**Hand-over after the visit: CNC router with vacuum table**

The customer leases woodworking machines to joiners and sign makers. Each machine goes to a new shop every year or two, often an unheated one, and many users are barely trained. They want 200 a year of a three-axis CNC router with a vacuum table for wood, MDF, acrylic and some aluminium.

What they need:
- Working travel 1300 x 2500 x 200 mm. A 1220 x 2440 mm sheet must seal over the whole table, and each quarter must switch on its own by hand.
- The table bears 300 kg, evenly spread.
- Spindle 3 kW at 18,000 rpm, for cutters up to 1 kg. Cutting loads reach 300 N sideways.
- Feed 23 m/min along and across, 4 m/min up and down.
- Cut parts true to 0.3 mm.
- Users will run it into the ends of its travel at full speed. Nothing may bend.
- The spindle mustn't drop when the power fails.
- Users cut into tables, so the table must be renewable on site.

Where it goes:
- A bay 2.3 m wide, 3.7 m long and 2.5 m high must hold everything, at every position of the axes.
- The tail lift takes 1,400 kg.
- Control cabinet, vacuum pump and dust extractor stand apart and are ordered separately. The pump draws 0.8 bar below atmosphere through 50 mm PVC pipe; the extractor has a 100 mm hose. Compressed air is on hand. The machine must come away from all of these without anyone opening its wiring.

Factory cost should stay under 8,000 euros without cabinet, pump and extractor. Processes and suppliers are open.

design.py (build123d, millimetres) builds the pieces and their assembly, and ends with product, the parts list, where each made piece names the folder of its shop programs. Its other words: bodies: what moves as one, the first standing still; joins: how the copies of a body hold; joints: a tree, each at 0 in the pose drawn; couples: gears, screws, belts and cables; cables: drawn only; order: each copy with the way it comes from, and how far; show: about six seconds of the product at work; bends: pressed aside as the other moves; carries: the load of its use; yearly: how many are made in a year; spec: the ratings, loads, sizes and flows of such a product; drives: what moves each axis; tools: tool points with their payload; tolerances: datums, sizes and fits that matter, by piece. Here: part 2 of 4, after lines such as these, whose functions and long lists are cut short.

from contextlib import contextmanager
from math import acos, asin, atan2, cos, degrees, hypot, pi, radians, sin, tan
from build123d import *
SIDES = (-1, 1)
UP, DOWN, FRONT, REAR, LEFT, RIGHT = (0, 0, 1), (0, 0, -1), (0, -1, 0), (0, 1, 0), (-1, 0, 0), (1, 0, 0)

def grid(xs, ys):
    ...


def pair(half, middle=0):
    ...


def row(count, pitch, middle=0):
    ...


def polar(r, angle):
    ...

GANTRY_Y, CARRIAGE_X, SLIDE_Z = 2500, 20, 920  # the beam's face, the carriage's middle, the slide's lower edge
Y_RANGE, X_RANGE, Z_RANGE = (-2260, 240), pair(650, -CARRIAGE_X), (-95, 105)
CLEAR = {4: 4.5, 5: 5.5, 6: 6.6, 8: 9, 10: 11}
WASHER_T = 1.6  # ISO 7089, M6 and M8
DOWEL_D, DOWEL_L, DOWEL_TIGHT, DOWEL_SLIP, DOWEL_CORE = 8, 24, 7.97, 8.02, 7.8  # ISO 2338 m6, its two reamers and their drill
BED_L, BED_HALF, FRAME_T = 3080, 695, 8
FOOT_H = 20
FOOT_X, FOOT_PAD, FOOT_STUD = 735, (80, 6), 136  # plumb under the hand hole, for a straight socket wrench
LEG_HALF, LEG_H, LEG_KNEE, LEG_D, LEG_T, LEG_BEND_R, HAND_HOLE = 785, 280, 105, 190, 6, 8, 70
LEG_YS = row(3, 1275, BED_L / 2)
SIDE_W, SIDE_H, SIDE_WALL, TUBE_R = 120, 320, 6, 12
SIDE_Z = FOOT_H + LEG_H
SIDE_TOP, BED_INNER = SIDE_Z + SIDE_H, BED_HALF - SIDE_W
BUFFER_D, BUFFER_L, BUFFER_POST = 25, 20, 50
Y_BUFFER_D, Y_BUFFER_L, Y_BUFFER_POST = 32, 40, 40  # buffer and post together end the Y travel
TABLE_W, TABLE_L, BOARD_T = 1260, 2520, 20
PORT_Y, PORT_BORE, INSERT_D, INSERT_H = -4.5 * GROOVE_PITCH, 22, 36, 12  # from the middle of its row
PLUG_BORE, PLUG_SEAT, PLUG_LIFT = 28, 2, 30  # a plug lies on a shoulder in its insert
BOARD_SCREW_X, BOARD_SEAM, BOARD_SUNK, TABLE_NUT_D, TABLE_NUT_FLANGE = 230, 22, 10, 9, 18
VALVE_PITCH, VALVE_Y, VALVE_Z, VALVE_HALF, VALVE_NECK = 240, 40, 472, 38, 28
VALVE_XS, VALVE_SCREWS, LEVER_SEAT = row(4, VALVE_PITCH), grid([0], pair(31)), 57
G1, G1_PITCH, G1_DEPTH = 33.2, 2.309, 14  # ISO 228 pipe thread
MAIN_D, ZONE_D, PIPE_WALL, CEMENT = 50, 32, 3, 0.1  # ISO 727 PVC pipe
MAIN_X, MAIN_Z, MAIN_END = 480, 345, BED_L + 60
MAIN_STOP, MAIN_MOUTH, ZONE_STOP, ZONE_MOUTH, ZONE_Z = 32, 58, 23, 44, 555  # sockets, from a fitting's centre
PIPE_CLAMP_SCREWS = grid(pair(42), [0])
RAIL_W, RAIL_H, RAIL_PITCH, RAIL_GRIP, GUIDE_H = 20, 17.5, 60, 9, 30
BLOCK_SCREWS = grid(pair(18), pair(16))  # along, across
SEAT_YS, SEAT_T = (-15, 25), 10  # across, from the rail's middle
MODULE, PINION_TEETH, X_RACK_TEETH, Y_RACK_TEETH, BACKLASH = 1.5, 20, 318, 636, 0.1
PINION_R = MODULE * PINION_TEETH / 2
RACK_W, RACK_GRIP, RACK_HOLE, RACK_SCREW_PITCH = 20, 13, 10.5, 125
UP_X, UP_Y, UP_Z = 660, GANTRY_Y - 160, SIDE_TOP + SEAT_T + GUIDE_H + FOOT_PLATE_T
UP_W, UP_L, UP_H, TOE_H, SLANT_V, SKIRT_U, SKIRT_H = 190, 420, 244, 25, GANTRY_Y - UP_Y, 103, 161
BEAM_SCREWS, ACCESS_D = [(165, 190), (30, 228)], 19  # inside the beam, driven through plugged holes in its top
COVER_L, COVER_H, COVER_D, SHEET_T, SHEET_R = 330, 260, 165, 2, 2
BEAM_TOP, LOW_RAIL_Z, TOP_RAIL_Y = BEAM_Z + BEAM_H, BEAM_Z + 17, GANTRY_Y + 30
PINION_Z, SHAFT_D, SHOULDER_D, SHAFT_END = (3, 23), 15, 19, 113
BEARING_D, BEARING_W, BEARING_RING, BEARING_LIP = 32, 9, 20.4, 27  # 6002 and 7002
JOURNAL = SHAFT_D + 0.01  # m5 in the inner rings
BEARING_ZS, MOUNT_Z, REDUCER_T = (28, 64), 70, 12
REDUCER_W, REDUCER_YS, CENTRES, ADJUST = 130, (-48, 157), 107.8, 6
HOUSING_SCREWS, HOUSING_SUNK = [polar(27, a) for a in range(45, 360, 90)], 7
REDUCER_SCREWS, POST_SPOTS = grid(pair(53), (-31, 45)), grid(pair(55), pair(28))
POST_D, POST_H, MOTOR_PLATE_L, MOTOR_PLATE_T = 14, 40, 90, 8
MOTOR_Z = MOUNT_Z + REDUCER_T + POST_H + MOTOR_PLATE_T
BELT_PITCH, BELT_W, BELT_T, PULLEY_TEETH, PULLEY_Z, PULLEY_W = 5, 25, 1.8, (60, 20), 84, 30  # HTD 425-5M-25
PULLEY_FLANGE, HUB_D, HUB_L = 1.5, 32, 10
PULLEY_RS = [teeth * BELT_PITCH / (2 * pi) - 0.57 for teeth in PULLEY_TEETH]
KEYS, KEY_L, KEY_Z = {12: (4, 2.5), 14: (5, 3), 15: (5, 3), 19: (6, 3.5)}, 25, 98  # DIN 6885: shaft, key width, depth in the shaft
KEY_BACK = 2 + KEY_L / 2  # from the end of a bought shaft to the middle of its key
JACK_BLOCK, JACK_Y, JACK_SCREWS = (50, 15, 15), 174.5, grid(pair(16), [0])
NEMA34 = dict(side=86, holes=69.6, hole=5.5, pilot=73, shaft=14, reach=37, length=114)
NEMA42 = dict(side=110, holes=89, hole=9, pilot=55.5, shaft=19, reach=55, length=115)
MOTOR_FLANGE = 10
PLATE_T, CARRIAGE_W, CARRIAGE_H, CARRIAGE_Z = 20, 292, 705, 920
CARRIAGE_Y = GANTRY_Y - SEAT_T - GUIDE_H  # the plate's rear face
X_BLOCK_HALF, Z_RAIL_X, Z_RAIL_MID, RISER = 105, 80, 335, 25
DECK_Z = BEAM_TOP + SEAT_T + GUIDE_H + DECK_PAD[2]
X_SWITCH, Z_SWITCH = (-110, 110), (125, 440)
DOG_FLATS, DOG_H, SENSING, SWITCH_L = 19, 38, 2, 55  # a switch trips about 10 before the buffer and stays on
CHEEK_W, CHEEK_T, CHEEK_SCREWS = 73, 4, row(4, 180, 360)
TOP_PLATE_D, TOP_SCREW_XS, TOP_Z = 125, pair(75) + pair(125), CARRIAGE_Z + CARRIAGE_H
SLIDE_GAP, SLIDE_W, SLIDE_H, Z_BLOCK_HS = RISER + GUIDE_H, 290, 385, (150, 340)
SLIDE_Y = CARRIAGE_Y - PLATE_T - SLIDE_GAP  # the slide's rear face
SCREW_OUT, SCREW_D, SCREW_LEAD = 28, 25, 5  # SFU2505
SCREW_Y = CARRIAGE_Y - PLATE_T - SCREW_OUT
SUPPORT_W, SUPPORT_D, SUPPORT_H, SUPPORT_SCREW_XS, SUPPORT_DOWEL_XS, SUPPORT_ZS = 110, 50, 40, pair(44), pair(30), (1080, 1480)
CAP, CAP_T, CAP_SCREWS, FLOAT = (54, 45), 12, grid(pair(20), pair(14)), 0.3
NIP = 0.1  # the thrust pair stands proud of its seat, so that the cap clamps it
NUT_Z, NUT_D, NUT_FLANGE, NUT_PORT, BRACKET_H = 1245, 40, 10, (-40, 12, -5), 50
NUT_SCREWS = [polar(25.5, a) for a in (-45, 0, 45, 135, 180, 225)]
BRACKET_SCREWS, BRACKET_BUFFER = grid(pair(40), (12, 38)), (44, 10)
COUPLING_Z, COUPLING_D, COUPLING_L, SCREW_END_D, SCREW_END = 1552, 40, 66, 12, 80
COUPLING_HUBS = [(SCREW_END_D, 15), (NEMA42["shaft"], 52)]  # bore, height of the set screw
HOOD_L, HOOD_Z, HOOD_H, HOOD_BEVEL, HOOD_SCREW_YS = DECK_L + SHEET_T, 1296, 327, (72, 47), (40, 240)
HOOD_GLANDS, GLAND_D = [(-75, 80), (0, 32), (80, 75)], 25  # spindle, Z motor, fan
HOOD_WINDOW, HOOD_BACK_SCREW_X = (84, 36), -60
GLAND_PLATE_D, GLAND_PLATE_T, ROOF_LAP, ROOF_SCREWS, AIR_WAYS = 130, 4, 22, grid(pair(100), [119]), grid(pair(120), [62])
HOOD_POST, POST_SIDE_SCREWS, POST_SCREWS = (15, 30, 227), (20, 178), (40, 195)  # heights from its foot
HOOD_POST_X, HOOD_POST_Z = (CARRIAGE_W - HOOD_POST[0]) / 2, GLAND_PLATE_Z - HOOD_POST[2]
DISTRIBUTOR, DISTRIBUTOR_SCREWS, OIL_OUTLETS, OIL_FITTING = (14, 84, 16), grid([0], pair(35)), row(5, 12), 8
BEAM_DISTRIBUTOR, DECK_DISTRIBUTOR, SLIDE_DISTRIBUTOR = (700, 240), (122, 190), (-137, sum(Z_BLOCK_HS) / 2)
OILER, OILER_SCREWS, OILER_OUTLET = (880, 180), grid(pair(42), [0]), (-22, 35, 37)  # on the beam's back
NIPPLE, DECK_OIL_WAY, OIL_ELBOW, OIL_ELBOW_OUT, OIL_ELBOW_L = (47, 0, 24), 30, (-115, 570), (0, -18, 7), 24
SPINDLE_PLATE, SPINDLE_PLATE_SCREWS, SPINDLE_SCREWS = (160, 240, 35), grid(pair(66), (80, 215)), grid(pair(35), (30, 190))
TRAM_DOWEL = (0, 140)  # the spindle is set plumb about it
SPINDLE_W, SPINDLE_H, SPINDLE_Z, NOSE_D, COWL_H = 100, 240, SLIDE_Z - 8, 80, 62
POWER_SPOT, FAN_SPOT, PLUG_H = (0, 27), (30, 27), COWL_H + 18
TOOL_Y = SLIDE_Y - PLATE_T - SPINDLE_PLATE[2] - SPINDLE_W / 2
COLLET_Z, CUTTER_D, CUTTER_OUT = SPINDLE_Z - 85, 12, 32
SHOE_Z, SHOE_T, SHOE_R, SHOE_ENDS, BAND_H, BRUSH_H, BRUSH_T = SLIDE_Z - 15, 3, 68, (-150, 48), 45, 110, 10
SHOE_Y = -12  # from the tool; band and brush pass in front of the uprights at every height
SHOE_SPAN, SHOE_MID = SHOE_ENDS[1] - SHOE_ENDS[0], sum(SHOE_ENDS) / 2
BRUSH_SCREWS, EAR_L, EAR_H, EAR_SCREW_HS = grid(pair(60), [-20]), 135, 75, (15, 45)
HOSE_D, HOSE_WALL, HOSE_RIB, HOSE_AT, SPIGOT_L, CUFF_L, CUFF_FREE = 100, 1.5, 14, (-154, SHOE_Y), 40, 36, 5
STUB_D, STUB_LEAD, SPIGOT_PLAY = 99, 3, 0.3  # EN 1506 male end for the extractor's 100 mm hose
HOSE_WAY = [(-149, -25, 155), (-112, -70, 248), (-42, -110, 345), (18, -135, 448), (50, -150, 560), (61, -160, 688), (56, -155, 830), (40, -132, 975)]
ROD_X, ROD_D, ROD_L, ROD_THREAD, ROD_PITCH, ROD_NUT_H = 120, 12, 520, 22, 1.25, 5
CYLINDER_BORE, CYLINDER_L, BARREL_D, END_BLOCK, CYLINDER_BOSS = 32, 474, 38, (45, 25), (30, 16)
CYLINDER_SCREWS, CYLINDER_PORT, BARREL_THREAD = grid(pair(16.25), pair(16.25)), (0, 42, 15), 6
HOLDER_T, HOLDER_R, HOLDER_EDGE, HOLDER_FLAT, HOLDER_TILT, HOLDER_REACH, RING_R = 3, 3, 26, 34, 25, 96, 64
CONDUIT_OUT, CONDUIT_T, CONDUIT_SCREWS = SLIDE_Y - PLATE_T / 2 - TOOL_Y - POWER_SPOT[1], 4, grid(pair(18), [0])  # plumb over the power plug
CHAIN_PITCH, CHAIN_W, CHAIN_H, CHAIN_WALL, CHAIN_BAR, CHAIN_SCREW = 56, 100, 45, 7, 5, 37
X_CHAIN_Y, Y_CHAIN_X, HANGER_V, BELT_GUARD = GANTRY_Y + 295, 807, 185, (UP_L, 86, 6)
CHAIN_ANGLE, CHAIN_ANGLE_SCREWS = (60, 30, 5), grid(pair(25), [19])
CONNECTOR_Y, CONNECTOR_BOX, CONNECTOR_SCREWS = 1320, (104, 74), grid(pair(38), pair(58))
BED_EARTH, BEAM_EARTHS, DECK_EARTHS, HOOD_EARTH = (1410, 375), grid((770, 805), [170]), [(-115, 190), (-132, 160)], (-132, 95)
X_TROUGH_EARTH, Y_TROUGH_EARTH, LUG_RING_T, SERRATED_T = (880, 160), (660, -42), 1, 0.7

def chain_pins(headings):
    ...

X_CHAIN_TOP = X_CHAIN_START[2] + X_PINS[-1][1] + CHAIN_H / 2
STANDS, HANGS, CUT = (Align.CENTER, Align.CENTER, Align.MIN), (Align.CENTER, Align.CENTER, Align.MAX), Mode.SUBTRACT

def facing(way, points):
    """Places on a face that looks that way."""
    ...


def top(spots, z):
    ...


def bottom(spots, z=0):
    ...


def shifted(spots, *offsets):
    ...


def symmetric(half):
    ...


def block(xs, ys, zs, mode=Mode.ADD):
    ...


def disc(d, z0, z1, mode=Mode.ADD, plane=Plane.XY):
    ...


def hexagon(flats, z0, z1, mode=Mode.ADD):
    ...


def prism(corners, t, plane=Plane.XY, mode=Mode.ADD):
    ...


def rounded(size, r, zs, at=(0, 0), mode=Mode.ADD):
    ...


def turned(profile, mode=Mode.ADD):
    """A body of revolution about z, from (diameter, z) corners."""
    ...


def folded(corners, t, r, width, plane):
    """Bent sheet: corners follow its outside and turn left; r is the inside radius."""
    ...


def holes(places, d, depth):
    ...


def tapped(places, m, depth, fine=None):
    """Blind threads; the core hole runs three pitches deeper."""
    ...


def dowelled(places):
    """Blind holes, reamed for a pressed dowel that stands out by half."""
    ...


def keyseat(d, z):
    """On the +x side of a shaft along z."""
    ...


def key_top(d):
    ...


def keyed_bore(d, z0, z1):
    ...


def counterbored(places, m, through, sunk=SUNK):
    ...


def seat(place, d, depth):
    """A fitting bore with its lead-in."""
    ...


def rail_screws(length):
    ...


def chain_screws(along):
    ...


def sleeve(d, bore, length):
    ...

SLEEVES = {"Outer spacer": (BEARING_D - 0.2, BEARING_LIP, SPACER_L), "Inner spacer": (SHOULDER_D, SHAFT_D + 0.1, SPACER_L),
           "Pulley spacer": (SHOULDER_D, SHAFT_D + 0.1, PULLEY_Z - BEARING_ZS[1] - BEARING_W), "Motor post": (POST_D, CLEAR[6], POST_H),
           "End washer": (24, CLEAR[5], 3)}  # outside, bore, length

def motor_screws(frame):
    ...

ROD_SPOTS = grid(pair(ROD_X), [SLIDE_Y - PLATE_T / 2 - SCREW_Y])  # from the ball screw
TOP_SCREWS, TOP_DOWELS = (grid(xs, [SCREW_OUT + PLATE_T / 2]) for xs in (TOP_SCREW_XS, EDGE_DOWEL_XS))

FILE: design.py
def make_top_plate():
    back = SCREW_OUT + PLATE_T + 10
    with BuildPart() as p:
        block(pair(CARRIAGE_W / 2 + CHEEK_T), (back - TOP_PLATE_D, back), (0, PLATE_T))
        seat(Pos(0, 0, PLATE_T), NEMA42["pilot"] + 0.1, PLATE_T)  # NEMA 42
        holes(top(motor_screws(NEMA42), PLATE_T), 8, PLATE_T)
        holes(top(TOP_SCREWS, PLATE_T), CLEAR[8], PLATE_T)
        holes(top(TOP_DOWELS, PLATE_T), DOWEL_SLIP, PLATE_T)
        holes(top(ROD_SPOTS, PLATE_T), CYLINDER_BOSS[0] + 0.5, PLATE_T)
        holes(top(shifted(CYLINDER_SCREWS, *ROD_SPOTS), PLATE_T), CLEAR[6], PLATE_T)
    return p.part


def screw_support(depth):
    with BuildPart() as p:
        block(pair(SUPPORT_W / 2), (SCREW_OUT - SUPPORT_D, SCREW_OUT), (0, SUPPORT_H))
        disc(BEARING_LIP, 0, SUPPORT_H, CUT)
        seat(Pos(0, 0, SUPPORT_H), BEARING_D, depth)  # H7
        counterbored(facing(FRONT, [(x, SCREW_OUT - SUPPORT_D, SUPPORT_H / 2) for x in SUPPORT_SCREW_XS]), 8, SUPPORT_D)
        holes(facing(FRONT, [(x, SCREW_OUT - SUPPORT_D, SUPPORT_H / 2) for x in SUPPORT_DOWEL_XS]), DOWEL_SLIP, SUPPORT_D)
        tapped(top(CAP_SCREWS, SUPPORT_H), 4, 10)
    return p.part


def make_thrust_support():
    return screw_support(2 * BEARING_W - NIP)


def make_floating_support():
    return screw_support(BEARING_W + 2 * FLOAT)


def make_bearing_cap():
    with BuildPart() as p:
        Box(*CAP, CAP_T, align=STANDS)
        disc(BEARING_LIP, 0, CAP_T, CUT)
        holes(top(CAP_SCREWS, CAP_T), CLEAR[4], CAP_T)
    return p.part


HOOD_LINE = [(HOOD_L, 0), (HOOD_L, HOOD_H - HOOD_BEVEL[1]), (HOOD_L - HOOD_BEVEL[0], HOOD_H), (0, HOOD_H)]
HOOD_SCREWS = grid(HOOD_SCREW_YS, [DECK_Z + PLATE_T / 2 - HOOD_Z]) + grid([HOOD_POST[1] / 2], [HOOD_POST_Z + h - HOOD_Z for h in POST_SIDE_SCREWS])
HOOD_FIXINGS = top(ROOF_SCREWS, HOOD_H) + facing(REAR, [(HOOD_BACK_SCREW_X, HOOD_L, HOOD_SCREWS[0][1])])


def make_hood():
    """Roof and back. With the right side it comes off to the rear; cables and chain stay on the left side and the gland plate."""
    with BuildPart() as p:
        folded(HOOD_LINE[:-1] + [(GLAND_PLATE_D - ROOF_LAP, HOOD_H)], SHEET_T, SHEET_R, CARRIAGE_W, Plane.YZ)
        holes(HOOD_FIXINGS, CLEAR[5], SHEET_T)
    return p.part


POST_TOPS = grid(pair(HOOD_POST_X), [HOOD_POST[1] / 2])


def make_gland_plate():
    t = GLAND_PLATE_T
    with BuildPart() as p:
        block(pair(CARRIAGE_W / 2), (0, GLAND_PLATE_D), (0, t))
        holes(top(HOOD_GLANDS, t), GLAND_D + 0.5, t)
        holes(top(AIR_WAYS, t), 11, t)
        holes(top(POST_TOPS, t), CLEAR[5], t)
        holes(top(ROOF_SCREWS, t), 5, t)
        holes(top([HOOD_EARTH], t), CLEAR[6], t)
    return p.part


def make_hood_post():
    w, d, high = HOOD_POST
    with BuildPart() as p:
        Box(w, d, high, align=STANDS)
        holes(facing(REAR, [(0, d / 2, h) for h in POST_SCREWS]), CLEAR[5], d)
        holes(facing(RIGHT, [(w / 2, 0, h) for h in POST_SIDE_SCREWS]), 5, w)
        tapped([Pos(0, 0, high)], 5, 10)
    return p.part


def hood_side():
    prism(HOOD_LINE + [(0, -18), (40, -18), (40, -10), (50, 0)], SHEET_T)
    holes(top(HOOD_SCREWS, SHEET_T), CLEAR[5], SHEET_T)


def make_right_hood_side():
    with BuildPart() as p:
        hood_side()
    return p.part


def make_left_hood_side():
    y, z = X_CHAIN_Y - CARRIAGE_Y, X_CHAIN_TOP - HOOD_Z
    with BuildPart() as p:
        hood_side()
        rounded(HOOD_WINDOW, 6, (0, SHEET_T), (y, z - CHAIN_H / 2), CUT)
        holes(top(shifted(CHAIN_ANGLE_SCREWS, (y, z)), SHEET_T), CLEAR[5], SHEET_T)
    return p.part


def make_chain_angle():
    reach, high, t = CHAIN_ANGLE
    with BuildPart() as p:
        prism([(0, 0), (reach, 0), (reach, t), (t, t), (t, high), (0, high)], CHAIN_W, Plane.YZ.offset(-CHAIN_W / 2))
        holes(bottom(grid(pair(CHAIN_SCREW), [2 + CHAIN_PITCH / 2])), 5, t)
        holes(facing(FRONT, [(x, 0, z) for x, z in CHAIN_ANGLE_SCREWS]), CLEAR[5], t)
    return p.part


# ======== Slide, shoe and hose holder
Z_BLOCK_SCREWS = shifted([(b, a) for a, b in BLOCK_SCREWS], *grid(pair(Z_RAIL_X), Z_BLOCK_HS))
BRACKET_DOWELS = grid(SUPPORT_DOWEL_XS, [BRACKET_H / 2])
Z_DOG = (Z_SWITCH[0], CARRIAGE_Z + Z_SWITCH[1] - Z_RANGE[1] - SLIDE_Z)


def make_slide_plate():
    with BuildPart() as p:
        block(pair(SLIDE_W / 2), (0, SLIDE_H), (0, PLATE_T))
        counterbored(top(Z_BLOCK_SCREWS, PLATE_T), 5, PLATE_T)
        counterbored(top(shifted(BRACKET_SCREWS, (0, NUT_Z - SLIDE_Z)), PLATE_T), 8, PLATE_T)
        holes(top(SPINDLE_PLATE_SCREWS, PLATE_T), 8, PLATE_T)
        holes(top([Z_DOG], PLATE_T), 6, PLATE_T)
        holes(top(shifted(DISTRIBUTOR_SCREWS, SLIDE_DISTRIBUTOR), PLATE_T), 5, PLATE_T)
        holes(top(shifted(BRACKET_DOWELS, (0, NUT_Z - SLIDE_Z)), PLATE_T), DOWEL_SLIP, PLATE_T)
        holes(top([TRAM_DOWEL], PLATE_T), DOWEL_TIGHT, PLATE_T)
        tapped(facing(REAR, [(x, SLIDE_H, PLATE_T / 2) for x in pair(ROD_X)]), 10, 20, ROD_PITCH)
        tapped(facing(REAR, [(x, SLIDE_H, PLATE_T / 2) for x, _ in CONDUIT_SCREWS]), 5, 10)
    return p.part


def make_nut_bracket():
    face = SLIDE_Y - SCREW_Y
    with BuildPart() as p:
        block(pair(SUPPORT_W / 2), (face, face + 52), (0, BRACKET_H))
        seat(Rot(180, 0, 0), NUT_D, BRACKET_H)  # H7 for the SFU2505 nut
        tapped(bottom(NUT_SCREWS), 6, 12)
        tapped(bottom([BRACKET_BUFFER]) + top([BRACKET_BUFFER], BRACKET_H), 6, 12)
        tapped(facing(FRONT, [(x, face, z) for x, z in BRACKET_SCREWS]), 8, 16)
        dowelled(facing(FRONT, [(x, face, z) for x, z in BRACKET_DOWELS]))
    return p.part


def make_spindle_plate():
    w, h, t = SPINDLE_PLATE
    with BuildPart() as p:
        block(pair(w / 2), (0, h), (0, t))
        counterbored(bottom(SPINDLE_SCREWS), 8, t)
        holes(top(SPINDLE_PLATE_SCREWS, t), CLEAR[8], t)
        holes(top([TRAM_DOWEL], t), DOWEL_SLIP, t)
        for s in SIDES:
            tapped(facing((s, 0, 0), [(s * w / 2, y, t / 2) for y in EAR_SCREW_HS]), 5, 11)
    return p.part


def make_shoe_plate():
    with BuildPart() as p:
        with BuildSketch():
            with Locations((SHOE_MID, SHOE_Y)):
                SlotCenterToCenter(SHOE_SPAN, 2 * SHOE_R)
        extrude(amount=SHOE_T)
        disc(NOSE_D + 1, 0, SHOE_T, CUT)
        holes(top([HOSE_AT], SHOE_T), HOSE_D - 2 * SHEET_T, SHOE_T)
    return p.part


def shoe_ring(r, t, high):
    with BuildSketch() as outline:
        SlotCenterToCenter(SHOE_SPAN, 2 * r)
        SlotCenterToCenter(SHOE_SPAN, 2 * (r - t), mode=CUT)
    extrude(outline.sketch, -high)


def brush_screws(r):
    return [place for s in SIDES for place in facing((0, s, 0), [(x, s * r, z) for x, z in BRUSH_SCREWS])]


def make_shoe_band():
    """Half of the shoe's rim."""
    with BuildPart() as p:
        shoe_ring(SHOE_R, SHEET_T, BAND_H)
        holes(brush_screws(SHOE_R), CLEAR[5], SHEET_T)
        split(bisect_by=Plane.YZ)
    return p.part


EAR_SCREWS = [(-SPINDLE_PLATE[2] / 2, SLIDE_Z + h - SHOE_Z - SHOE_T) for h in EAR_SCREW_HS]


def make_shoe_ear():
    with BuildPart() as p:
        prism([(0, 0), (0, EAR_H), (-24, EAR_H), (-EAR_L, 4), (-EAR_L, 0)], SHOE_T)
        holes(top(EAR_SCREWS, SHOE_T), CLEAR[5], SHOE_T)
    return p.part


def make_hose_spigot():
    return sleeve(HOSE_D, HOSE_D - 2 * SHEET_T, SPIGOT_L)  # for 100 mm dust hose


STUB_TOP = 2 * SPIGOT_L + HOLDER_T
STUB = [(STUB_D - 1.5, STUB_TOP), (STUB_D, STUB_TOP - STUB_LEAD), (STUB_D, STUB_TOP - CUFF_L), (HOSE_D, STUB_TOP - CUFF_L - 1)]


def make_holder_spigot():
    """It passes through the holder: the machine's hose is clipped on below, and the extractor's hose on the stub above."""
    with BuildPart() as p:
        turned([(HOSE_D, 0), *grid([HOSE_D - 2 * SHEET_T], (0, STUB_TOP)), *STUB])
    return p.part


HOLDER_SLOPE = Pos(0, HOLDER_FLAT, 0) * Rot(HOLDER_TILT, 0, 0)  # the underside of the raised tongue
HOLDER_SCREWS = shifted(CYLINDER_SCREWS, *grid(pair(ROD_X), [0]))


def make_hose_holder():
    root, foot = 14, ROD_X - 15
    run, rise = polar(root, HOLDER_TILT)
    shoulder = shifted([polar(RING_R, 20)], (0, HOLDER_REACH))[0]
    with BuildPart() as p:
        folded([(-HOLDER_EDGE, 0), (HOLDER_FLAT, 0), (HOLDER_FLAT + run, rise)], HOLDER_T, HOLDER_R, 2 * (ROD_X + HOLDER_EDGE), Plane.YZ)
        with BuildSketch(Plane(HOLDER_SLOPE)):
            with BuildLine():
                flank = RadiusArc((foot, root), shoulder, 220)
                mirror(flank, Plane.YZ)
                ThreePointArc(shoulder, (0, HOLDER_REACH + RING_R), (-shoulder[0], shoulder[1]))
                Line((-foot, root), (foot, root))
            make_face()
        extrude(amount=HOLDER_T, dir=Plane(HOLDER_SLOPE).z_dir)
        holes([HOLDER_SLOPE * Pos(0, HOLDER_REACH, HOLDER_T)], HOSE_D + SPIGOT_PLAY, HOLDER_T)
        holes(bottom(HOLDER_SCREWS), CLEAR[6], HOLDER_T)
    return p.part


def make_conduit_bracket():
    with BuildPart() as p:
        rounded((54, CONDUIT_OUT + 34), 6, (0, CONDUIT_T), (0, -CONDUIT_OUT / 2 - 7))
        holes([Pos(0, -CONDUIT_OUT, CONDUIT_T)], GLAND_D + 0.5, CONDUIT_T)
        holes(top(CONDUIT_SCREWS, CONDUIT_T), CLEAR[5], CONDUIT_T)
    return p.part


# ======== Bought parts
def make_cap_screw(m, length):
    head, key = {4: (7, 3), 5: (8.5, 4), 6: (10, 5), 8: (13, 6), 10: (16, 8)}[m]
    with BuildPart() as p:
        disc(m, -length, 0)
        disc(head, 0, m)
        hexagon(key, 0.45 * m, m, CUT)
    return p.part


def make_button_screw(m, length):
    head, key, high = *{5: (9.5, 3), 6: (10.5, 4)}[m], 0.55 * m
    with BuildPart() as p:
        turned([(0, -length), (m, -length), (m, 0), (head, 0), (0.9 * head, 0.4 * high), (0.5 * head, high), (0, high)])
        hexagon(key, 0.4 * high, high, CUT)
    return p.part


def make_set_screw():
    with BuildPart() as p:
        disc(5, -10, 0)
        hexagon(2.5, -3, 0, CUT)
    return p.part


def make_pin(d, z0, z1):
    with BuildPart() as p:
        disc(d, z0, z1)
        chamfer(p.edges().filter_by(GeomType.CIRCLE), 0.8)
    return p.part


def make_nut(m, flats, high):
    with BuildPart() as p:
        hexagon(flats, 0, high)
        disc(m, 0, high, CUT)
    return p.part


def make_locking_nut():
    with BuildPart() as p:
        hexagon(8, 0, 4.7)
        turned([(0, 4.7), (7.5, 4.7), (6.4, 6.2), (0, 6.2)])
        disc(5, 0, 6.2, CUT)
    return p.part


def make_jack_screw():
    with BuildPart() as p:
        disc(6, -40, 0)
        hexagon(10, 0, 4)
    return p.part


def make_key(w):
    with BuildPart() as p:
        with BuildSketch():
            SlotOverall(KEY_L, w)
        extrude(amount=w)
    return p.part


def make_levelling_foot():
    pad, high = FOOT_PAD
    with BuildPart() as p:
        turned([(0, 0), (pad, 0), (pad, 4), (40, high), (20, high), (20, FOOT_STUD), (0, FOOT_STUD)])
        hexagon(14, FOOT_STUD, FOOT_STUD + 12)
    return p.part


def make_buffer(length, d=BUFFER_D):
    with BuildPart() as p:
        disc(d, 0, length)
        chamfer(p.edges().sort_by(Axis.Z)[-1], 3)
        disc(6, -8, 0)
    return p.part


def buffer_post(d, length):
    with BuildPart() as p:
        disc(d, 0, length)
        tapped([Pos(0, 0, length), Rot(180, 0, 0)], 6, 14)
    return p.part


def make_buffer_post():
    return buffer_post(BUFFER_D, BUFFER_POST)


def make_y_buffer_post():
    return buffer_post(Y_BUFFER_D, Y_BUFFER_POST)


def make_home_dog():
    """It is screwed on a stud by its flats, so that the sensed face is solid."""
    with BuildPart() as p:
        hexagon(DOG_FLATS, 0, DOG_H)
        tapped([Rot(180, 0, 0)], 6, 14)
    return p.part


def make_home_switch():
    """It senses toward -z."""
    with BuildPart() as p:
        disc(12, 0, SWITCH_L - 5)
        disc(9, SWITCH_L - 5, SWITCH_L)
    return p.part


def rail_section(play):
    w = RAIL_W / 2 + play
    return symmetric([(w, 0), (w, 5), (w - 3, 8), (w - 3, 10), (w, 13), (w, 15.5 + play), (w - 2, RAIL_H + play)])


def make_rail(length):
    with BuildPart() as p:
        prism(rail_section(0), length, Plane.YZ.offset(-length / 2))
        holes(top(rail_screws(length), RAIL_H), 6, RAIL_H)
        holes(top(rail_screws(length), RAIL_H), 9.5, RAIL_H - RAIL_GRIP)
    return p.part


def make_guide_block():
    with BuildPart() as p:
        block(pair(25.25), pair(22), (4.6, GUIDE_H))
        block(pair(38.75), pair(21.5), (4.6, GUIDE_H - 1))  # ball returns and wipers
        disc(6, 38, NIPPLE[0], plane=Plane((0, 0, NIPPLE[2]), z_dir=RIGHT))  # oil fitting
        prism(rail_section(0.03), 80, Plane.YZ.offset(-40), CUT)
        holes(top(BLOCK_SCREWS, GUIDE_H), 5, 6.5)
    return p.part


def make_rack(count, screws):
    """Its pitch line is y = 0, and its teeth point to -y."""
    pitch, slope = pi * MODULE, tan(radians(20))
    flank = [(-pitch / 4 - 1.25 * MODULE * slope, 1.25 * MODULE), (-pitch / 4 + MODULE * slope, -MODULE)]
    teeth = shifted(symmetric(flank), *grid(row(count, pitch), [0]))
    with BuildPart() as p:
        prism(teeth + symmetric(grid([count * pitch / 2], (1.25 * MODULE, RACK_W - MODULE))), RACK_W)
        counterbored(top(screws, RACK_W), 6, RACK_W, RACK_W - RACK_GRIP)
    return p.part


def stepper_case(frame, plug):
    """The flange lies on z = 0; the plug stands out on +y and faces the flange."""
    side, length = frame["side"], frame["length"]
    rounded((side, side), 5, (0, length))
    for x, y in grid(pair(side / 2), pair(side / 2)):
        rounded((0.36 * side, 0.36 * side), 7, (MOTOR_FLANGE, length), (x, y), CUT)
    disc(frame["pilot"], -2, 0)
    block(pair(12), (side / 2, side / 2 + plug), (length - 35, length - 8))
    disc(frame["shaft"] + 0.06, -2, 15, CUT)
    disc(0.55 * side + 0.5, 14.95, length - 14.95, CUT)
    holes(top(motor_screws(frame), MOTOR_FLANGE), frame["hole"], MOTOR_FLANGE)


def make_stepper():
    with BuildPart() as p:
        stepper_case(NEMA34, 20)
    return p.part


def make_z_stepper():
    with BuildPart() as p:
        stepper_case(NEMA42, 35)
        with Locations((0, 0, 2 * MOTOR_FLANGE)), PolarLocations(NEMA42["side"] / 2, 3, 180, 270), GridLocations(0, 16, 1, 4):
            Box(3, 5, NEMA42["length"] - 3 * MOTOR_FLANGE, align=STANDS, mode=CUT)  # flutes
        rounded((74, 74), 12, (NEMA42["length"], NEMA42["length"] + 38))  # power-off brake
    return p.part


def make_rotor(frame):
    with BuildPart() as p:
        disc(frame["shaft"], -frame["reach"], 15)
        disc(0.55 * frame["side"], 15, frame["length"] - 15)
        keyseat(frame["shaft"], KEY_BACK - frame["reach"])
    return p.part


def pulley_rim(k, z0, z1):
    disc(2 * PULLEY_RS[k], z0, z1)
    holes(top([polar(PULLEY_RS[k] - 0.6, 360 * (n + 0.5) / PULLEY_TEETH[k]) for n in range(PULLEY_TEETH[k])], z1), 3.1, z1 - z0)


def make_large_pulley():
    with BuildPart() as p:
        pulley_rim(0, 0, PULLEY_W)
        keyed_bore(SHAFT_D, 0, PULLEY_W)
    return p.part


def hub_screws(on_key, on_shaft):
    """The small pulley's two set screws, at these radii."""
    z = PULLEY_W + HUB_L / 2
    return facing(RIGHT, [(on_key, 0, z)]) + facing(FRONT, [(0, -on_shaft, z)])


def make_small_pulley():
    with BuildPart() as p:
        pulley_rim(1, PULLEY_FLANGE, PULLEY_W - PULLEY_FLANGE)
        disc(36, 0, PULLEY_FLANGE)
        disc(36, PULLEY_W - PULLEY_FLANGE, PULLEY_W)
        disc(HUB_D, PULLEY_W, PULLEY_W + HUB_L)
        keyed_bore(NEMA34["shaft"], 0, PULLEY_W + HUB_L)
        holes(hub_screws(HUB_D / 2, HUB_D / 2), 5, 10)
    return p.part


def make_belt():
    """The belt's back; its teeth are left off"""
    lean = degrees(asin((PULLEY_RS[0] - PULLEY_RS[1]) / CENTRES))
    with BuildPart() as p:
        for grow, mode in ((BELT_T, Mode.ADD), (0, CUT)):
            large = [polar(PULLEY_RS[0] + grow, a) for a in (180 - lean, 270, lean)]
            small = shifted([polar(PULLEY_RS[1] + grow, a) for a in (lean, 90, 180 - lean)], (0, CENTRES))
            with BuildSketch():
                with BuildLine():
                    ThreePointArc(*large)
                    Line(large[2], small[0])
                    ThreePointArc(*small)
                    Line(small[2], large[0])
                make_face()
            extrude(amount=BELT_W / 2, both=True, mode=mode)
    return p.part


THRUST_Z, FLOAT_Z = SUPPORT_ZS[1] + SUPPORT_H + NIP - 2 * BEARING_W, SUPPORT_ZS[0] + FLOAT


def make_ball_screw():
    """Its origin is the shoulder under the thrust bearings."""
    low = FLOAT_Z - THRUST_Z
    with BuildPart() as p:
        disc(JOURNAL, low - 2, 2 * BEARING_W - 2)
        disc(SHAFT_D, 0, 36)
        disc(SHOULDER_D, low + BEARING_W, 0)
        disc(SCREW_D, low + BEARING_W + 5, -5)
        disc(SCREW_END_D, 36, SCREW_END)
        keyseat(SCREW_END_D, SCREW_END - KEY_BACK)
    return p.part


def make_ball_nut():
    with BuildPart() as p:
        disc(62, -NUT_FLANGE, 0)
        block(pair(31), pair(24), (-NUT_FLANGE, 0), Mode.INTERSECT)
        disc(NUT_D - 0.03, 0, 41)
        disc(7, 0, 16, plane=Plane(NUT_PORT, z_dir=RIGHT))  # oil fitting
        disc(SCREW_D + 0.06, -NUT_FLANGE, 41, CUT)
        holes(top(NUT_SCREWS, 0), CLEAR[6], NUT_FLANGE)
    return p.part


def make_lock_nut():
    with BuildPart() as p:
        disc(SHOULDER_D, 0, 7)
        hexagon(22, 7, 16)
        disc(SHAFT_D, 0, 16, CUT)
    return p.part


def make_coupling():
    with BuildPart() as p:
        disc(COUPLING_D, 0, COUPLING_L)
        for z in pair(7, COUPLING_L / 2):
            turned([(COUPLING_D - 4, z - 1), (COUPLING_D, z - 1), (COUPLING_D, z + 1), (COUPLING_D - 4, z + 1)], CUT)
        for k, (bore, z) in enumerate(COUPLING_HUBS):
            keyed_bore(bore, k * COUPLING_L / 2, (k + 1) * COUPLING_L / 2)
            holes(facing(RIGHT, [(COUPLING_D / 2, 0, z)]), 5, COUPLING_D / 2)
    return p.part


SPINDLE_THREADS = facing(REAR, [(x, SPINDLE_W / 2, SLIDE_Z + h - SPINDLE_Z) for x, h in SPINDLE_SCREWS])


def make_spindle_case():
    with BuildPart() as p:
        Box(SPINDLE_W, SPINDLE_W, SPINDLE_H, align=STANDS)
        chamfer(p.edges().filter_by(Axis.Z), 4)
        with Locations(*top(grid(pair(SPINDLE_W / 2), row(3, 26)), 15)):
            Box(4, 6, SPINDLE_H - 30, align=STANDS, mode=CUT)  # cooling flutes
        block((-34, 2), (-SPINDLE_W / 2 - 10, 0), (SPINDLE_H - 52, SPINDLE_H - 6))  # terminal cover
        block(pair(35), (-SPINDLE_W / 2 - 1, 0), (120, 160))  # rating plate
        block(pair(SPINDLE_W / 2), pair(1, -SPINDLE_W / 2), (14, 15), CUT)  # seam of the nose cap
        for x in pair(20):
            disc(10, 0, 6, plane=Plane((x, -SPINDLE_W / 2, 7), z_dir=FRONT))  # its screws
            holes(facing(FRONT, [(x, -SPINDLE_W / 2 - 6, 7)]), 5, 3)
        disc(24, 0, PLUG_H, plane=Plane((*POWER_SPOT, SPINDLE_H)))  # power plug, through the cowl
        disc(NOSE_D, -40, 0)
        disc(32.06, -40, 20, CUT)
        disc(45, 19.95, 200.05, CUT)
        holes(SPINDLE_THREADS, 8, 16)
    return p.part

def make_spindle_cowl():
    with BuildPart() as p:
        rounded((SPINDLE_W - 4, SPINDLE_W - 4), 14, (0, COWL_H))
        chamfer(p.edges().group_by(Axis.Z)[-1], 5)
        with Locations(*top(grid([0], row(5, 8, -16)), COWL_H)):
            Box(56, 4, 10, align=HANGS, mode=CUT)  # fan grille
        disc(16, 0, PLUG_H, plane=Plane((*FAN_SPOT, 0)))  # plug of fan and thermal protector
        holes(top([POWER_SPOT], COWL_H), 24, COWL_H)
    return p.part


def make_spindle_shaft():
    """Its origin is the collet's nose."""
    rise = SPINDLE_Z - COLLET_Z
    with BuildPart() as p:
        disc(32, 7, rise + 20)
        disc(44, rise + 20, rise + 200)
        turned([(0, 7), (25, 7), (17.4, 34), (17.4, 50), (0, 50)], CUT)  # ER25 taper
        for s in SIDES:
            block(pair(2, s * 15.5), pair(12), (24, 32), CUT)  # spanner flats, below the shoe's band
    return p.part


def make_collet():
    with BuildPart() as p:
        turned([(CUTTER_D, 0), (19, 0), (25.5, 3), (25.5, 5), (25, 7), (17.4, 34), (CUTTER_D, 34)])
        with PolarLocations(0, 3, angular_range=180):
            Box(30, 0.6, 28, align=STANDS, mode=CUT)
    return p.part


def make_collet_nut():
    with BuildPart() as p:
        turned([(19, 0), (36, 0), (42, 3), (42, 20), (32, 20), (32, 5), (27, 5), (27, 3), (25.5, 3)])
        with PolarLocations(21, 6):
            Box(5, 5, 14, align=STANDS, mode=CUT)
    return p.part


def make_cutter():
    flute = ((3, 0.8), (0, -7), (7, -7), (7, 7), (-4, 7), (5, 2.5), (CUTTER_D / 2, 0))
    with BuildPart() as p:
        disc(CUTTER_D, -CUTTER_OUT, 40)
        for s in SIDES:  # two straight right-hand flutes, relieved behind the edge
            prism([(s * x, s * y) for x, y in flute], 26, Plane.XY.offset(-CUTTER_OUT), CUT)
    return p.part


def make_brush():
    r = SHOE_R - SHEET_T
    with BuildPart() as p:
        shoe_ring(r, BRUSH_T, BRUSH_H)
        rim = p.faces().sort_by(Axis.Z)[0].outer_wire()
        with Locations(*[Plane(rim @ ((k + 0.5) / 60), x_dir=rim % ((k + 0.5) / 60), z_dir=UP) for k in range(60)]):
            Box(1, 2 * BRUSH_T + 4, BRUSH_H - BAND_H, align=STANDS, mode=CUT)  # tufts
        holes(brush_screws(r), 5, BRUSH_T)
    return p.part


SHOE = Pos(CARRIAGE_X, TOOL_Y, SHOE_Z)
SLIDE_TOP = Pos(CARRIAGE_X, SLIDE_Y - PLATE_T / 2, SLIDE_Z + SLIDE_H)
HOLDER = Pos(CARRIAGE_X, SLIDE_Y - PLATE_T / 2, TOP_Z + PLATE_T + CYLINDER_L) * Rot(0, 0, 180)
SPIGOTS = [SHOE * Pos(*HOSE_AT, SHOE_T), HOLDER * HOLDER_SLOPE * Pos(0, HOLDER_REACH, -SPIGOT_L)]


def make_cylinder_cover(rod_end):
    """Its mounting face lies on z = 0. The port at the rod end has a push-in fitting, the other a sintered breather."""
    side, high = END_BLOCK
    _, reach, rise = CYLINDER_PORT
    with BuildPart() as p:
        rounded((side, side), 4, (0, high))
        disc(12, 0, reach if rod_end else 30, plane=Plane((0, 0, rise), z_dir=REAR))
        holes(bottom(CYLINDER_SCREWS), 6, 16)
        disc(BARREL_D, high - BARREL_THREAD, high, CUT)
        if rod_end:
            disc(CYLINDER_BOSS[0], -CYLINDER_BOSS[1], 0)
            disc(ROD_D + 0.06, -CYLINDER_BOSS[1], high, CUT)
    return p.part


def make_piston_rod():
    """Its origin is the shoulder of its thread."""
    with BuildPart() as p:
        disc(10, -ROD_THREAD, 0)
        disc(ROD_D, 0, ROD_L)
        disc(CYLINDER_BORE, ROD_L, ROD_L + 25)
        for s in SIDES:
            block(pair(1, s * ROD_D / 2), pair(ROD_D / 2), (2, 8), CUT)  # spanner flats
    return p.part


HOSE_ENDS = [Plane(SHOE.inverse() * spigot).offset(z) for spigot, z in zip(SPIGOTS, (SPIGOT_L + CUFF_FREE, -CUFF_FREE))]
HOSE_LINE = Edge.make_spline([HOSE_ENDS[0].origin, *map(Vector, HOSE_WAY), HOSE_ENDS[1].origin], [end.z_dir for end in HOSE_ENDS], scale=False)


def make_dust_hose(start, end):
    """One run of the hose with its plain cuff; the spiral is drawn as rings"""
    count, sense = 2 * round(abs(end - start) * HOSE_LINE.length / HOSE_RIB), 1 if end > start else -1
    shares = [start + (end - start) * k / count for k in range(count + 1)]
    stations = [(HOSE_LINE @ share, (HOSE_LINE % share) * sense, HOSE_WALL * (1 + k % 2)) for k, share in enumerate(shares)]
    at, along, wall = stations[0]
    stations.insert(0, (at - along * (CUFF_L + CUFF_FREE), along, wall))
    planes = [(Plane(at, x_dir=Vector(REAR).cross(along), z_dir=along), wall) for at, along, wall in stations]
    rings = [Edge.make_circle(HOSE_D / 2 + wall, plane) for plane, wall in planes]
    rings += [Edge.make_circle(HOSE_D / 2, plane) for plane, wall in reversed(planes) if wall == HOSE_WALL]
    with BuildPart() as p:
        add(Solid(Shell([Face.make_surface_from_curves(a, b) for a, b in zip(rings, rings[1:] + rings[:1])])), clean=False)
    return p.part


def make_hose_clamp():
    with BuildPart() as p:
        disc(HOSE_D + 5, -6, 6)
        block(pair(12), (-HOSE_D / 2 - 12, -HOSE_D / 2), pair(7))  # worm housing
        disc(8, 12, 20, plane=Plane((0, -HOSE_D / 2 - 7, 0), z_dir=RIGHT))
        disc(HOSE_D + 3, -7, 7, CUT)
    return p.part


def make_chain(headings, carried):
    """It starts along +x and curls upward; both end links have a mounting floor on the outer side."""
    # The rolling chain is drawn as its lying half and its carried half, parted in the middle of the bend
    pins = chain_pins(headings)
    links = [Pos((a[0] + b[0]) / 2, (a[1] + b[1]) / 2) * Rot(0, 0, h) for a, b, h in zip(pins, pins[1:], headings)]
    inner, edge = CHAIN_W / 2 - CHAIN_WALL, (CHAIN_H - CHAIN_BAR) / 2
    with BuildPart() as p:
        with BuildSketch(Plane.XZ.offset(inner), Plane.XZ.offset(1 - CHAIN_W / 2)):
            with Locations(*links):
                Rectangle(CHAIN_PITCH, CHAIN_H - 4)
            with Locations(*pins[1:-1]):
                RegularPolygon(CHAIN_H / 2, 12, major_radius=False, rotation=15)
        extrude(amount=CHAIN_WALL - 1)
        with BuildSketch(Plane.XZ):
            with Locations(*[link * Pos(0, s * edge) for link in links[1:-1] for s in SIDES]):
                Rectangle(18, CHAIN_BAR)
            with Locations(links[0] * Pos(0, -edge), links[-1] * Pos(0, -edge)):
                Rectangle(30, CHAIN_BAR)
        extrude(amount=CHAIN_W / 2 - 1, both=True)
        with BuildSketch(Plane.XZ.offset(CHAIN_W / 2 - 1), Plane.XZ.offset(-CHAIN_W / 2)):
            with Locations(*pins[1:-1]):
                Circle(13)  # pivot caps
        extrude(amount=1)
        holes(chain_mounts(pins), CLEAR[5], CHAIN_BAR)
        crown = max(links, key=lambda link: link.position.X).position.Y
        split(bisect_by=Plane.XY.offset(crown + 0.5 * carried), keep=Keep.TOP if carried else Keep.BOTTOM)
    return p.part


def chain_mounts(pins):
    floor = CHAIN_H / 2 - CHAIN_BAR
    return top(chain_screws(CHAIN_PITCH / 2), -floor) + bottom(chain_screws(pins[-1][0] + CHAIN_PITCH / 2), pins[-1][1] + floor)


VALVE_ENDS = facing(REAR, [(0, VALVE_HALF, 0)]) + facing(FRONT, [(0, -VALVE_HALF, 0)])


def make_valve_body():
    """The flow runs along y, the stem along z."""
    with BuildPart() as p:
        with BuildSketch(Plane.XZ):
            RegularPolygon(20.5, 6, major_radius=False)
        extrude(amount=VALVE_HALF, both=True)
        disc(50, -20, 20, plane=Plane.XZ)
        disc(VALVE_NECK, 0, LEVER_SEAT - 1)
        rounded((34, 76), 10, (VALVE_Y - 8, VALVE_Y))  # panel flange
        Sphere(19.02, mode=CUT)
        disc(24, -VALVE_HALF, VALVE_HALF, CUT, Plane.XZ)
        disc(12.04, 0, LEVER_SEAT, CUT)
        prism([(-2, 2), (-2, -16), (16, -16), (16, 2)], 4, Plane.XY.offset(LEVER_SEAT - 5), CUT)  # quarter-turn stops
        holes(VALVE_ENDS, G1, G1_DEPTH + 2)
        holes(top(VALVE_SCREWS, VALVE_Y), 5, 8)
    return p.part


def make_valve_ball():
    with BuildPart() as p:
        Sphere(19)
        disc(12, 0, LEVER_SEAT)
        disc(8, LEVER_SEAT, LEVER_SEAT + 11)
        Cylinder(12, 40, rotation=(0, 90, 0), mode=CUT)
        block((0, 13), pair(2), (LEVER_SEAT - 4.5, LEVER_SEAT))  # stop finger
        block(pair(4), pair(4), (LEVER_SEAT, LEVER_SEAT + 2.5))  # square for the lever
    return p.part


def make_valve_lever():
    with BuildPart() as p:
        disc(24, 0, 3)
        prism([(0, 0), (17, 0), (31, 12), (60, 12), (60, 15), (30, 15), (16, 3), (0, 3)], 16, Plane.XZ.offset(-8))
        block(pair(4.02), pair(4.02), (0, 3), CUT)
    return p.part


def make_valve_grip():
    with BuildPart() as p:
        rounded((74, 19), 6, (10.5, 16.5), (70, 0))
        block((30, 60), pair(8), (12, 15), CUT)
    return p.part


def make_elbow(d, stop, mouth):
    """Sockets toward +x and +z."""
    with BuildPart() as p:
        elbow_bend(d, stop)
        for way in (RIGHT, UP):
            socket(way, d, stop, mouth)
    return p.part


def elbow_bend(d, r):
    with BuildSketch(Plane.YZ.offset(r)) as section:
        Circle(d / 2)
        Circle(d / 2 - PIPE_WALL, mode=CUT)
    revolve(section.sketch, Axis((r, 0, r), REAR), 90)


def socket(way, d, stop, mouth):
    plane = Plane((0, 0, 0), z_dir=way)
    for bore, start, end in ((d - PIPE_WALL, stop - 2, stop), (d + CEMENT, stop, mouth)):
        with BuildSketch(plane.offset(start)) as ring:
            Circle(d / 2 + 4)
            Circle(bore / 2, mode=CUT)
        extrude(ring.sketch, end - start)


VALVE_RISE = ZONE_Z - VALVE_Z - VALVE_HALF


def make_valve_elbow():
    """A socket toward +x and a G1 male thread toward +z."""
    with BuildPart() as p:
        elbow_bend(ZONE_D, ZONE_STOP)
        socket(RIGHT, ZONE_D, ZONE_STOP, ZONE_MOUTH)
        disc(G1, ZONE_STOP, VALVE_RISE + G1_DEPTH)
        hexagon(41, VALVE_RISE - 10, VALVE_RISE)
        disc(ZONE_D - 2 * PIPE_WALL, ZONE_STOP, VALVE_RISE + G1_DEPTH, CUT)
    return p.part


ADAPTOR_L = VALVE_Z - VALVE_HALF - MAIN_Z - MAIN_STOP


def make_valve_adaptor():
    with BuildPart() as p:
        disc(ZONE_D, -ADAPTOR_L, 0)
        hexagon(41, -10, 0)
        disc(G1, 0, G1_DEPTH)
        disc(ZONE_D - 2 * PIPE_WALL, -ADAPTOR_L, G1_DEPTH, CUT)
    return p.part


def make_tee():
    with BuildPart() as p:
        disc(MAIN_D + 8, -MAIN_MOUTH, MAIN_MOUTH, plane=Plane.YZ)
        disc(ZONE_D + 8, 0, MAIN_MOUTH)
        disc(MAIN_D - 2 * PIPE_WALL, -MAIN_MOUTH, MAIN_MOUTH, CUT, Plane.YZ)
        disc(ZONE_D - 2 * PIPE_WALL, 0, MAIN_MOUTH, CUT)
        disc(ZONE_D + CEMENT, MAIN_STOP, MAIN_MOUTH, CUT)
        holes(facing(LEFT, [(-MAIN_MOUTH, 0, 0)]) + facing(RIGHT, [(MAIN_MOUTH, 0, 0)]), MAIN_D + CEMENT, MAIN_MOUTH - MAIN_STOP)
    return p.part


def make_manifold_plug():
    with BuildPart() as p:
        disc(MAIN_D, MAIN_STOP, MAIN_MOUTH)
        disc(MAIN_D + 8, MAIN_MOUTH, MAIN_MOUTH + 6)
        disc(MAIN_D - 2 * PIPE_WALL, MAIN_STOP, MAIN_MOUTH, CUT)
    return p.part


def make_pipe_clamp():
    axis = Plane((0, 0, MAIN_Z - SIDE_Z), z_dir=REAR)
    with BuildPart() as p:
        block(pair(52), pair(12), (0, 10))
        block(pair(18), pair(12), (10, 25))
        disc(MAIN_D + 12, -12, 12, plane=axis)
        disc(MAIN_D, -12, 12, CUT, axis)
        holes(top(PIPE_CLAMP_SCREWS, 10), CLEAR[6], 10)
    return p.part


def make_port_plug():
    """A taper disc that vacuum draws onto the insert's shoulder; its pull rib ends below the table's face."""
    with BuildPart() as p:
        turned([(0, 0), (PLUG_BORE - 1, 0), (PLUG_BORE + 0.1, 4), (0, 4)])
        rounded((4, PLUG_BORE - 4), 1.5, (4, INSERT_H - PLUG_SEAT - 0.5))
    return p.part


def make_hole_plug():
    with BuildPart() as p:
        turned([(0, 1.5), (ACCESS_D + 4, 1.5), (ACCESS_D + 4, 0), (ACCESS_D + 0.4, 0), (ACCESS_D + 0.4, -6), (ACCESS_D - 1, -8), (14, -8), (14, 0), (0, 0)])
    return p.part


def make_gland():
    with BuildPart() as p:
        turned([(0, -12), (GLAND_D, -12), (GLAND_D, 0), (31, 0), (31, 26), (26, 32), (0, 32)])
        hexagon(32, 0, 6)
        disc(14, -12, 32, CUT)
    return p.part


def make_grommet():
    t = GLAND_PLATE_T
    with BuildPart() as p:
        turned([(6, 2), (15, 2), (15, 0), (11, 0), (11, -t), (13, -t), (10, -t - 3), (6, -t - 3)])
    return p.part


def make_window_grommet(window, t):
    with BuildPart() as p:
        for grow, zs, mode in ((3, (-1.5, 0), Mode.ADD), (0, (0, t), Mode.ADD), (3, (t, t + 1.5), Mode.ADD), (-2, (-2, t + 2), CUT)):
            rounded([size + 2 * grow for size in window], 6 + grow, zs, mode=mode)
    return p.part


def make_table_nut():
    """Its barrel stands on the cross member, so that the screw doesn't crush the board."""
    with BuildPart() as p:
        disc(TABLE_NUT_D + 0.08, BOARD_SUNK - BOARD_T, 0)
        disc(TABLE_NUT_FLANGE, 0, 2)
        disc(6, BOARD_SUNK - BOARD_T, 2, CUT)
    return p.part


def make_earth_terminal():
    with BuildPart() as p:
        disc(12, 0, 1)
        block((0, 14), pair(3), (0, 1))
        disc(7, 12, 22, plane=Plane((0, 0, 4), z_dir=RIGHT))
        disc(6.4, 0, 1, CUT)
    return p.part


def make_base_connector():
    """Its socket faces the front, so that the cabinet's plug lies below the chain's upper run."""
    mouth = Plane((0, -CONNECTOR_BOX[1] / 2, 34), x_dir=RIGHT, z_dir=FRONT)
    with BuildPart() as p:
        rounded((CONNECTOR_BOX[0], 130), 6, (0, 5))
        rounded(CONNECTOR_BOX, 4, (0, 60))
        for size, mode in (((93, 43), Mode.ADD), ((84, 35), CUT)):
            with BuildSketch(mouth):
                RectangleRounded(*size, 4)
            extrude(amount=12, mode=mode)
        holes([mouth.location * Pos(x, z) for x, z in grid(row(10, 6.5), row(4, 6.5))], 4, 8)
        prism([(37, 10), (42, 10), (42, 18), (37, 18)], 12, mouth)  # key
        holes(top(CONNECTOR_SCREWS, 5), CLEAR[5], 5)
    return p.part


def make_oiler():
    """Its back lies on y = 0."""
    with BuildPart() as p:
        block(pair(50), (0, 5), pair(12))
        rounded((66, 66), 10, (-85, 25), (0, 35))
        disc(10, 25, 60, plane=Plane((10, 35, 0)))
        disc(30, 60, 72, plane=Plane((10, 35, 0)))  # plunger knob
        disc(9, -12, 0, plane=Plane(OILER_OUTLET))
        holes(facing(FRONT, [(x, 0, z) for x, z in OILER_SCREWS]), CLEAR[5], 5)
    return p.part


def make_oil_distributor():
    """Its outlets look to -x. An unmetered gallery joins its two ends; every port without a line is capped."""
    w, long, high = DISTRIBUTOR
    with BuildPart() as p:
        Box(w, long, high, align=STANDS)
        for y in OIL_OUTLETS:
            disc(8, 0, OIL_FITTING, plane=Plane((-w / 2, y, high / 2), z_dir=LEFT))
        for s in SIDES:
            disc(8, 0, OIL_FITTING, plane=Plane((0, s * long / 2, high / 2), z_dir=(0, s, 0)))
        holes(top(DISTRIBUTOR_SCREWS, high), CLEAR[5], high)
    return p.part


def make_oil_elbow():
    """It leads the slide's oil through the carriage plate."""
    with BuildPart() as p:
        Box(14, 14, 14, align=STANDS)
        disc(8, -OIL_ELBOW_L, 0)
        disc(10, 0, 12, plane=Plane(OIL_ELBOW_OUT, z_dir=REAR))
    return p.part


# ======== Where each copy goes, in the order of assembly
# Screws, studs and set screws in tapped metal get medium thread locker, the earth screws a serrated washer; pipe threads get PTFE tape.
PLACES, EARTHS, BODIES, JOINS, JOINTS, COUPLES, BENCHES = {}, {}, {"bed": []}, [], [], [], [[]]


def frame(origin, x, z):
    return Plane(origin, x_dir=x, z_dir=z).location


def axis_of(place, way=UP):
    return tuple(round(v, 6) + 0 for v in (place * Pos(*way)).position - place.position)


def put(piece, places, body="bed"):
    """Places copies on a body, and gives their names."""
    known = PLACES.setdefault(piece, [])
    names = [f"{piece}-{len(known) + k + 1}" for k in range(len(places))]
    known.extend(places)
    BODIES.setdefault(body, []).extend(names)
    return names


def step(names, way=UP, travel=60, **how):
    BENCHES[-1].append({"put": names, **(how or {"from": way, "travel": travel})})


def fit(piece, places, body="bed", way=None, travel=60, **how):
    """Places copies and lists their steps; with no way given, each comes along its own axis."""
    names, ways = put(piece, places, body), [way or axis_of(place) for place in places]
    for each in dict.fromkeys(ways):
        step([name for name, its in zip(names, ways) if its == each], each, travel, **how)
    return names


@contextmanager
def bench(name, way=UP, travel=100, **how):
    """What is fitted inside is built aside, and goes in as one."""
    BENCHES.append([])
    yield
    steps = BENCHES.pop()
    BENCHES[-1].append({"group": name, "steps": steps})
    step(["@" + name], way, travel, **how)


def on(frames, places):
    return [each * place for each in (frames if isinstance(frames, list) else [frames]) for place in places]


def join(how, these, those):
    JOINS.extend([a, b, how] for a in these for b in those)


def hinge(name, parent, place, **more):
    JOINTS.append({"name": name, "type": "hinge", "on": parent, "moves": name, "at": tuple(place.position), "axis": axis_of(place), **more})


def bearing(kind, place, fixed, turning, **how):
    step(put(f"{kind} outer ring", [place], fixed) + (inner := put(f"{kind} inner ring", [place], turning)), **how)
    return inner


def home_switch(tip, to_nut, body, **how):
    fit("Home switch", [tip], body, **how)
    fit("Switch nut", [tip * Pos(0, 0, to_nut)], body, **how)


def home_dog(place, body):
    fit("Post stud", [place * Pos(0, 0, 11)], body)
    fit("Home dog", [place], body)


def dowels(places, tight_in, body):
    """Each stands out by half from the face at its place."""
    join("press", fit("Dowel", on(places, [Pos(0, 0, -DOWEL_L / 2)]), body), tight_in)


def key(piece, shaft, d, z, body):
    fit(piece, [shaft * frame((d / 2 - KEYS[d][1], 0, z), UP, RIGHT)], body, travel=15)


def distributor(place, body):
    fit("Oil distributor", [place], body)
    fit("Screw M5x25", on(place, top(DISTRIBUTOR_SCREWS, DISTRIBUTOR[2])), body)


def earth(name, place, body, sheet=None):
    """A ring terminal on a spot that is masked from the coat; in sheet metal its screw takes a nut."""
    EARTHS[name] = place
    fit("Earth terminal", [place], body)
    fit("Serrated washer", [place * Pos(0, 0, LUG_RING_T)], body)
    fit("Earth screw", [place * Pos(0, 0, LUG_RING_T + SERRATED_T)], body)
    if sheet:
        fit("Nut M6", on(place, bottom([(0, 0)], -sheet)), body, travel=20)


def long_buffer(places, body, proud, post="Buffer post", high=BUFFER_POST, buffer="Long buffer"):
    fit("Post stud", on(places, [Pos(0, 0, proud)]), body)
    fit(post, places, body)
    fit(buffer, on(places, [Pos(0, 0, high)]), body)


def glands(places, wall, body):
    fit("Gland", places, body)
    fit("Gland nut", on(places, bottom([(0, 0)], -wall)), body, travel=25)


def reducer(name, at, rack, rack_name, body, axis, sense):
    """A stepper, its belt and the pinion shaft, turned into mesh with the rack."""
    along = (rack.inverse() * at).position.X
    shaft, motor = at * Rot(0, 0, degrees(along / PINION_R)), at * Pos(0, CENTRES, 0)
    out, inward, plate_top = axis_of(at), axis_of(at, DOWN), MOUNT_Z + REDUCER_T
    pinion, rotor = f"{name} pinion", f"{name} rotor"
    with bench(f"{name} reducer", out, 260):
        fit("Bearing housing", [at], body)
        rings = bearing("Ball bearing", at * Pos(0, 0, BEARING_ZS[0]), body, pinion, way=out)
        gear = fit("Pinion shaft", [shaft], pinion, inward, 110)
        fit("Outer spacer", [at * Pos(0, 0, BEARING_ZS[0] + BEARING_W)], body, travel=90)
        fit("Inner spacer", [at * Pos(0, 0, BEARING_ZS[0] + BEARING_W)], pinion, travel=90)
        rings += bearing("Ball bearing", at * Pos(0, 0, BEARING_ZS[1]), body, pinion, way=out)
        join("press", rings, gear)
        fit("Reducer plate", [at * Pos(0, 0, MOUNT_Z)], body)
        fit("Screw M5x12", on(at, top(HOUSING_SCREWS, plate_top - HOUSING_SUNK)), body)
        fit("Pulley spacer", [at * Pos(0, 0, BEARING_ZS[1] + BEARING_W)], pinion)
        key("Key", shaft, SHAFT_D, KEY_Z, pinion)
        large = fit("Large pulley", [shaft * Pos(0, 0, PULLEY_Z)], pinion)
        fit("End washer", [at * Pos(0, 0, PULLEY_Z + PULLEY_W)], pinion)
        fit("Screw M5x12", [at * Pos(0, 0, PULLEY_Z + PULLEY_W + SLEEVES["End washer"][2])], pinion)
        fit("Motor post", on(motor, top(POST_SPOTS, plate_top)), body)
        with bench(f"{name} motor", out):
            unit = put("Stepper", [motor * Pos(0, 0, MOTOR_Z)], body) + put("Stepper rotor", [motor * Pos(0, 0, MOTOR_Z)], rotor)
            step(unit, out)
            fit("Motor plate", [motor * Pos(0, 0, plate_top + POST_H)], body, inward)
            fit("Screw M5x16", on(motor, top(motor_screws(NEMA34), MOTOR_Z + MOTOR_FLANGE)), body, travel=130)
            key("Key", motor, NEMA34["shaft"], MOTOR_Z - NEMA34["reach"] + KEY_BACK, rotor)
            small = fit("Small pulley", [motor * Pos(0, 0, PULLEY_Z)], rotor, inward)
            fit("Set screw", on(motor * Pos(0, 0, PULLEY_Z), hub_screws(key_top(NEMA34["shaft"]) + 10, NEMA34["shaft"] / 2 + 10)), rotor)
        # The endless belt is slipped over the flangeless large pulley while the motor stands slack in its slots
        belt = fit("Belt", [at * Pos(0, 0, PULLEY_Z + PULLEY_W / 2)], body, in_place="threaded")
        fit("Washer M6", on(motor, top(POST_SPOTS, MOTOR_Z)), body, travel=130)
        fit("Screw M6x60", on(motor, top(POST_SPOTS, MOTOR_Z + WASHER_T)), body, travel=180)
        jack = at * frame((0, JACK_Y + JACK_BLOCK[1] / 2, MOUNT_Z + REDUCER_T / 2), RIGHT, REAR)
        with bench(f"{name} jack", axis_of(jack)):
            fit("Jack block", [at * Pos(0, JACK_Y, MOUNT_Z)], body)
            fit("Jack screw", [jack], body)
            fit("Nut M6", on(jack, bottom([(0, 0)], -JACK_BLOCK[1])), body)
    fit("Washer M8", on(at, top(REDUCER_SCREWS, plate_top)), body, travel=180)
    fit("Screw M8x25", on(at, top(REDUCER_SCREWS, plate_top + WASHER_T)), body, travel=180)
    fit("Screw M6x25", on(at, top(shifted(JACK_SCREWS, (0, JACK_Y)), MOUNT_Z + JACK_BLOCK[2])), body)
    hinge(pinion, body, at * Pos(0, 0, MOUNT_Z))
    hinge(rotor, body, motor * Pos(0, 0, MOTOR_Z))
    COUPLES.append({"follows": pinion, "drive": axis, "ratio": sense * degrees(1 / PINION_R), "between": gear + [rack_name]})
    COUPLES.append({"follows": rotor, "drive": pinion, "between": small + large, "belt": belt[0]})
    return unit


TOOL_POINT = (CARRIAGE_X, TOOL_Y, COLLET_Z - CUTTER_OUT)
JOINTS += [{"name": "y", "type": "slide", "on": "bed", "moves": "gantry", "at": (0, UP_Y + UP_L / 2, SIDE_TOP + SEAT_T), "axis": REAR, "range": Y_RANGE},
           {"name": "x", "type": "slide", "on": "gantry", "moves": "carriage", "at": (CARRIAGE_X, TOP_RAIL_Y, BEAM_TOP + SEAT_T), "axis": RIGHT, "range": X_RANGE},
           {"name": "z", "type": "slide", "on": "carriage", "moves": "slide", "at": (CARRIAGE_X, SCREW_Y, NUT_Z), "axis": UP, "range": Z_RANGE}]

# ---- The bed, MAG welded
leg_tops = []
for k, y in enumerate(LEG_YS):
    with bench(f"leg {k + 1}", DOWN):
        near = fit("Leg face", [frame((0, y - LEG_D / 2 + LEG_T, FOOT_H), RIGHT, FRONT)])
        inside = fit("Leg sole", top(grid(pair(FOOT_X), [y]), FOOT_H), way=REAR)
        inside += fit("Leg flank", [frame((s * LEG_HALF, y, FOOT_H), (s, 0, 0), UP) for s in SIDES], way=REAR)
        inside += fit("Leg top", [Pos(0, y, SIDE_Z - LEG_T)], way=REAR)
        far = fit("Leg face", [frame((0, y + LEG_D / 2, FOOT_H), RIGHT, FRONT)], way=REAR)
        join("weld", inside, near + far)
        leg_tops += near + far
legs, BENCHES[0] = BENCHES[0], []
side_beams = fit("Left side beam", [frame((-BED_HALF + SIDE_W / 2, BED_L / 2, SIDE_Z), REAR, UP)])
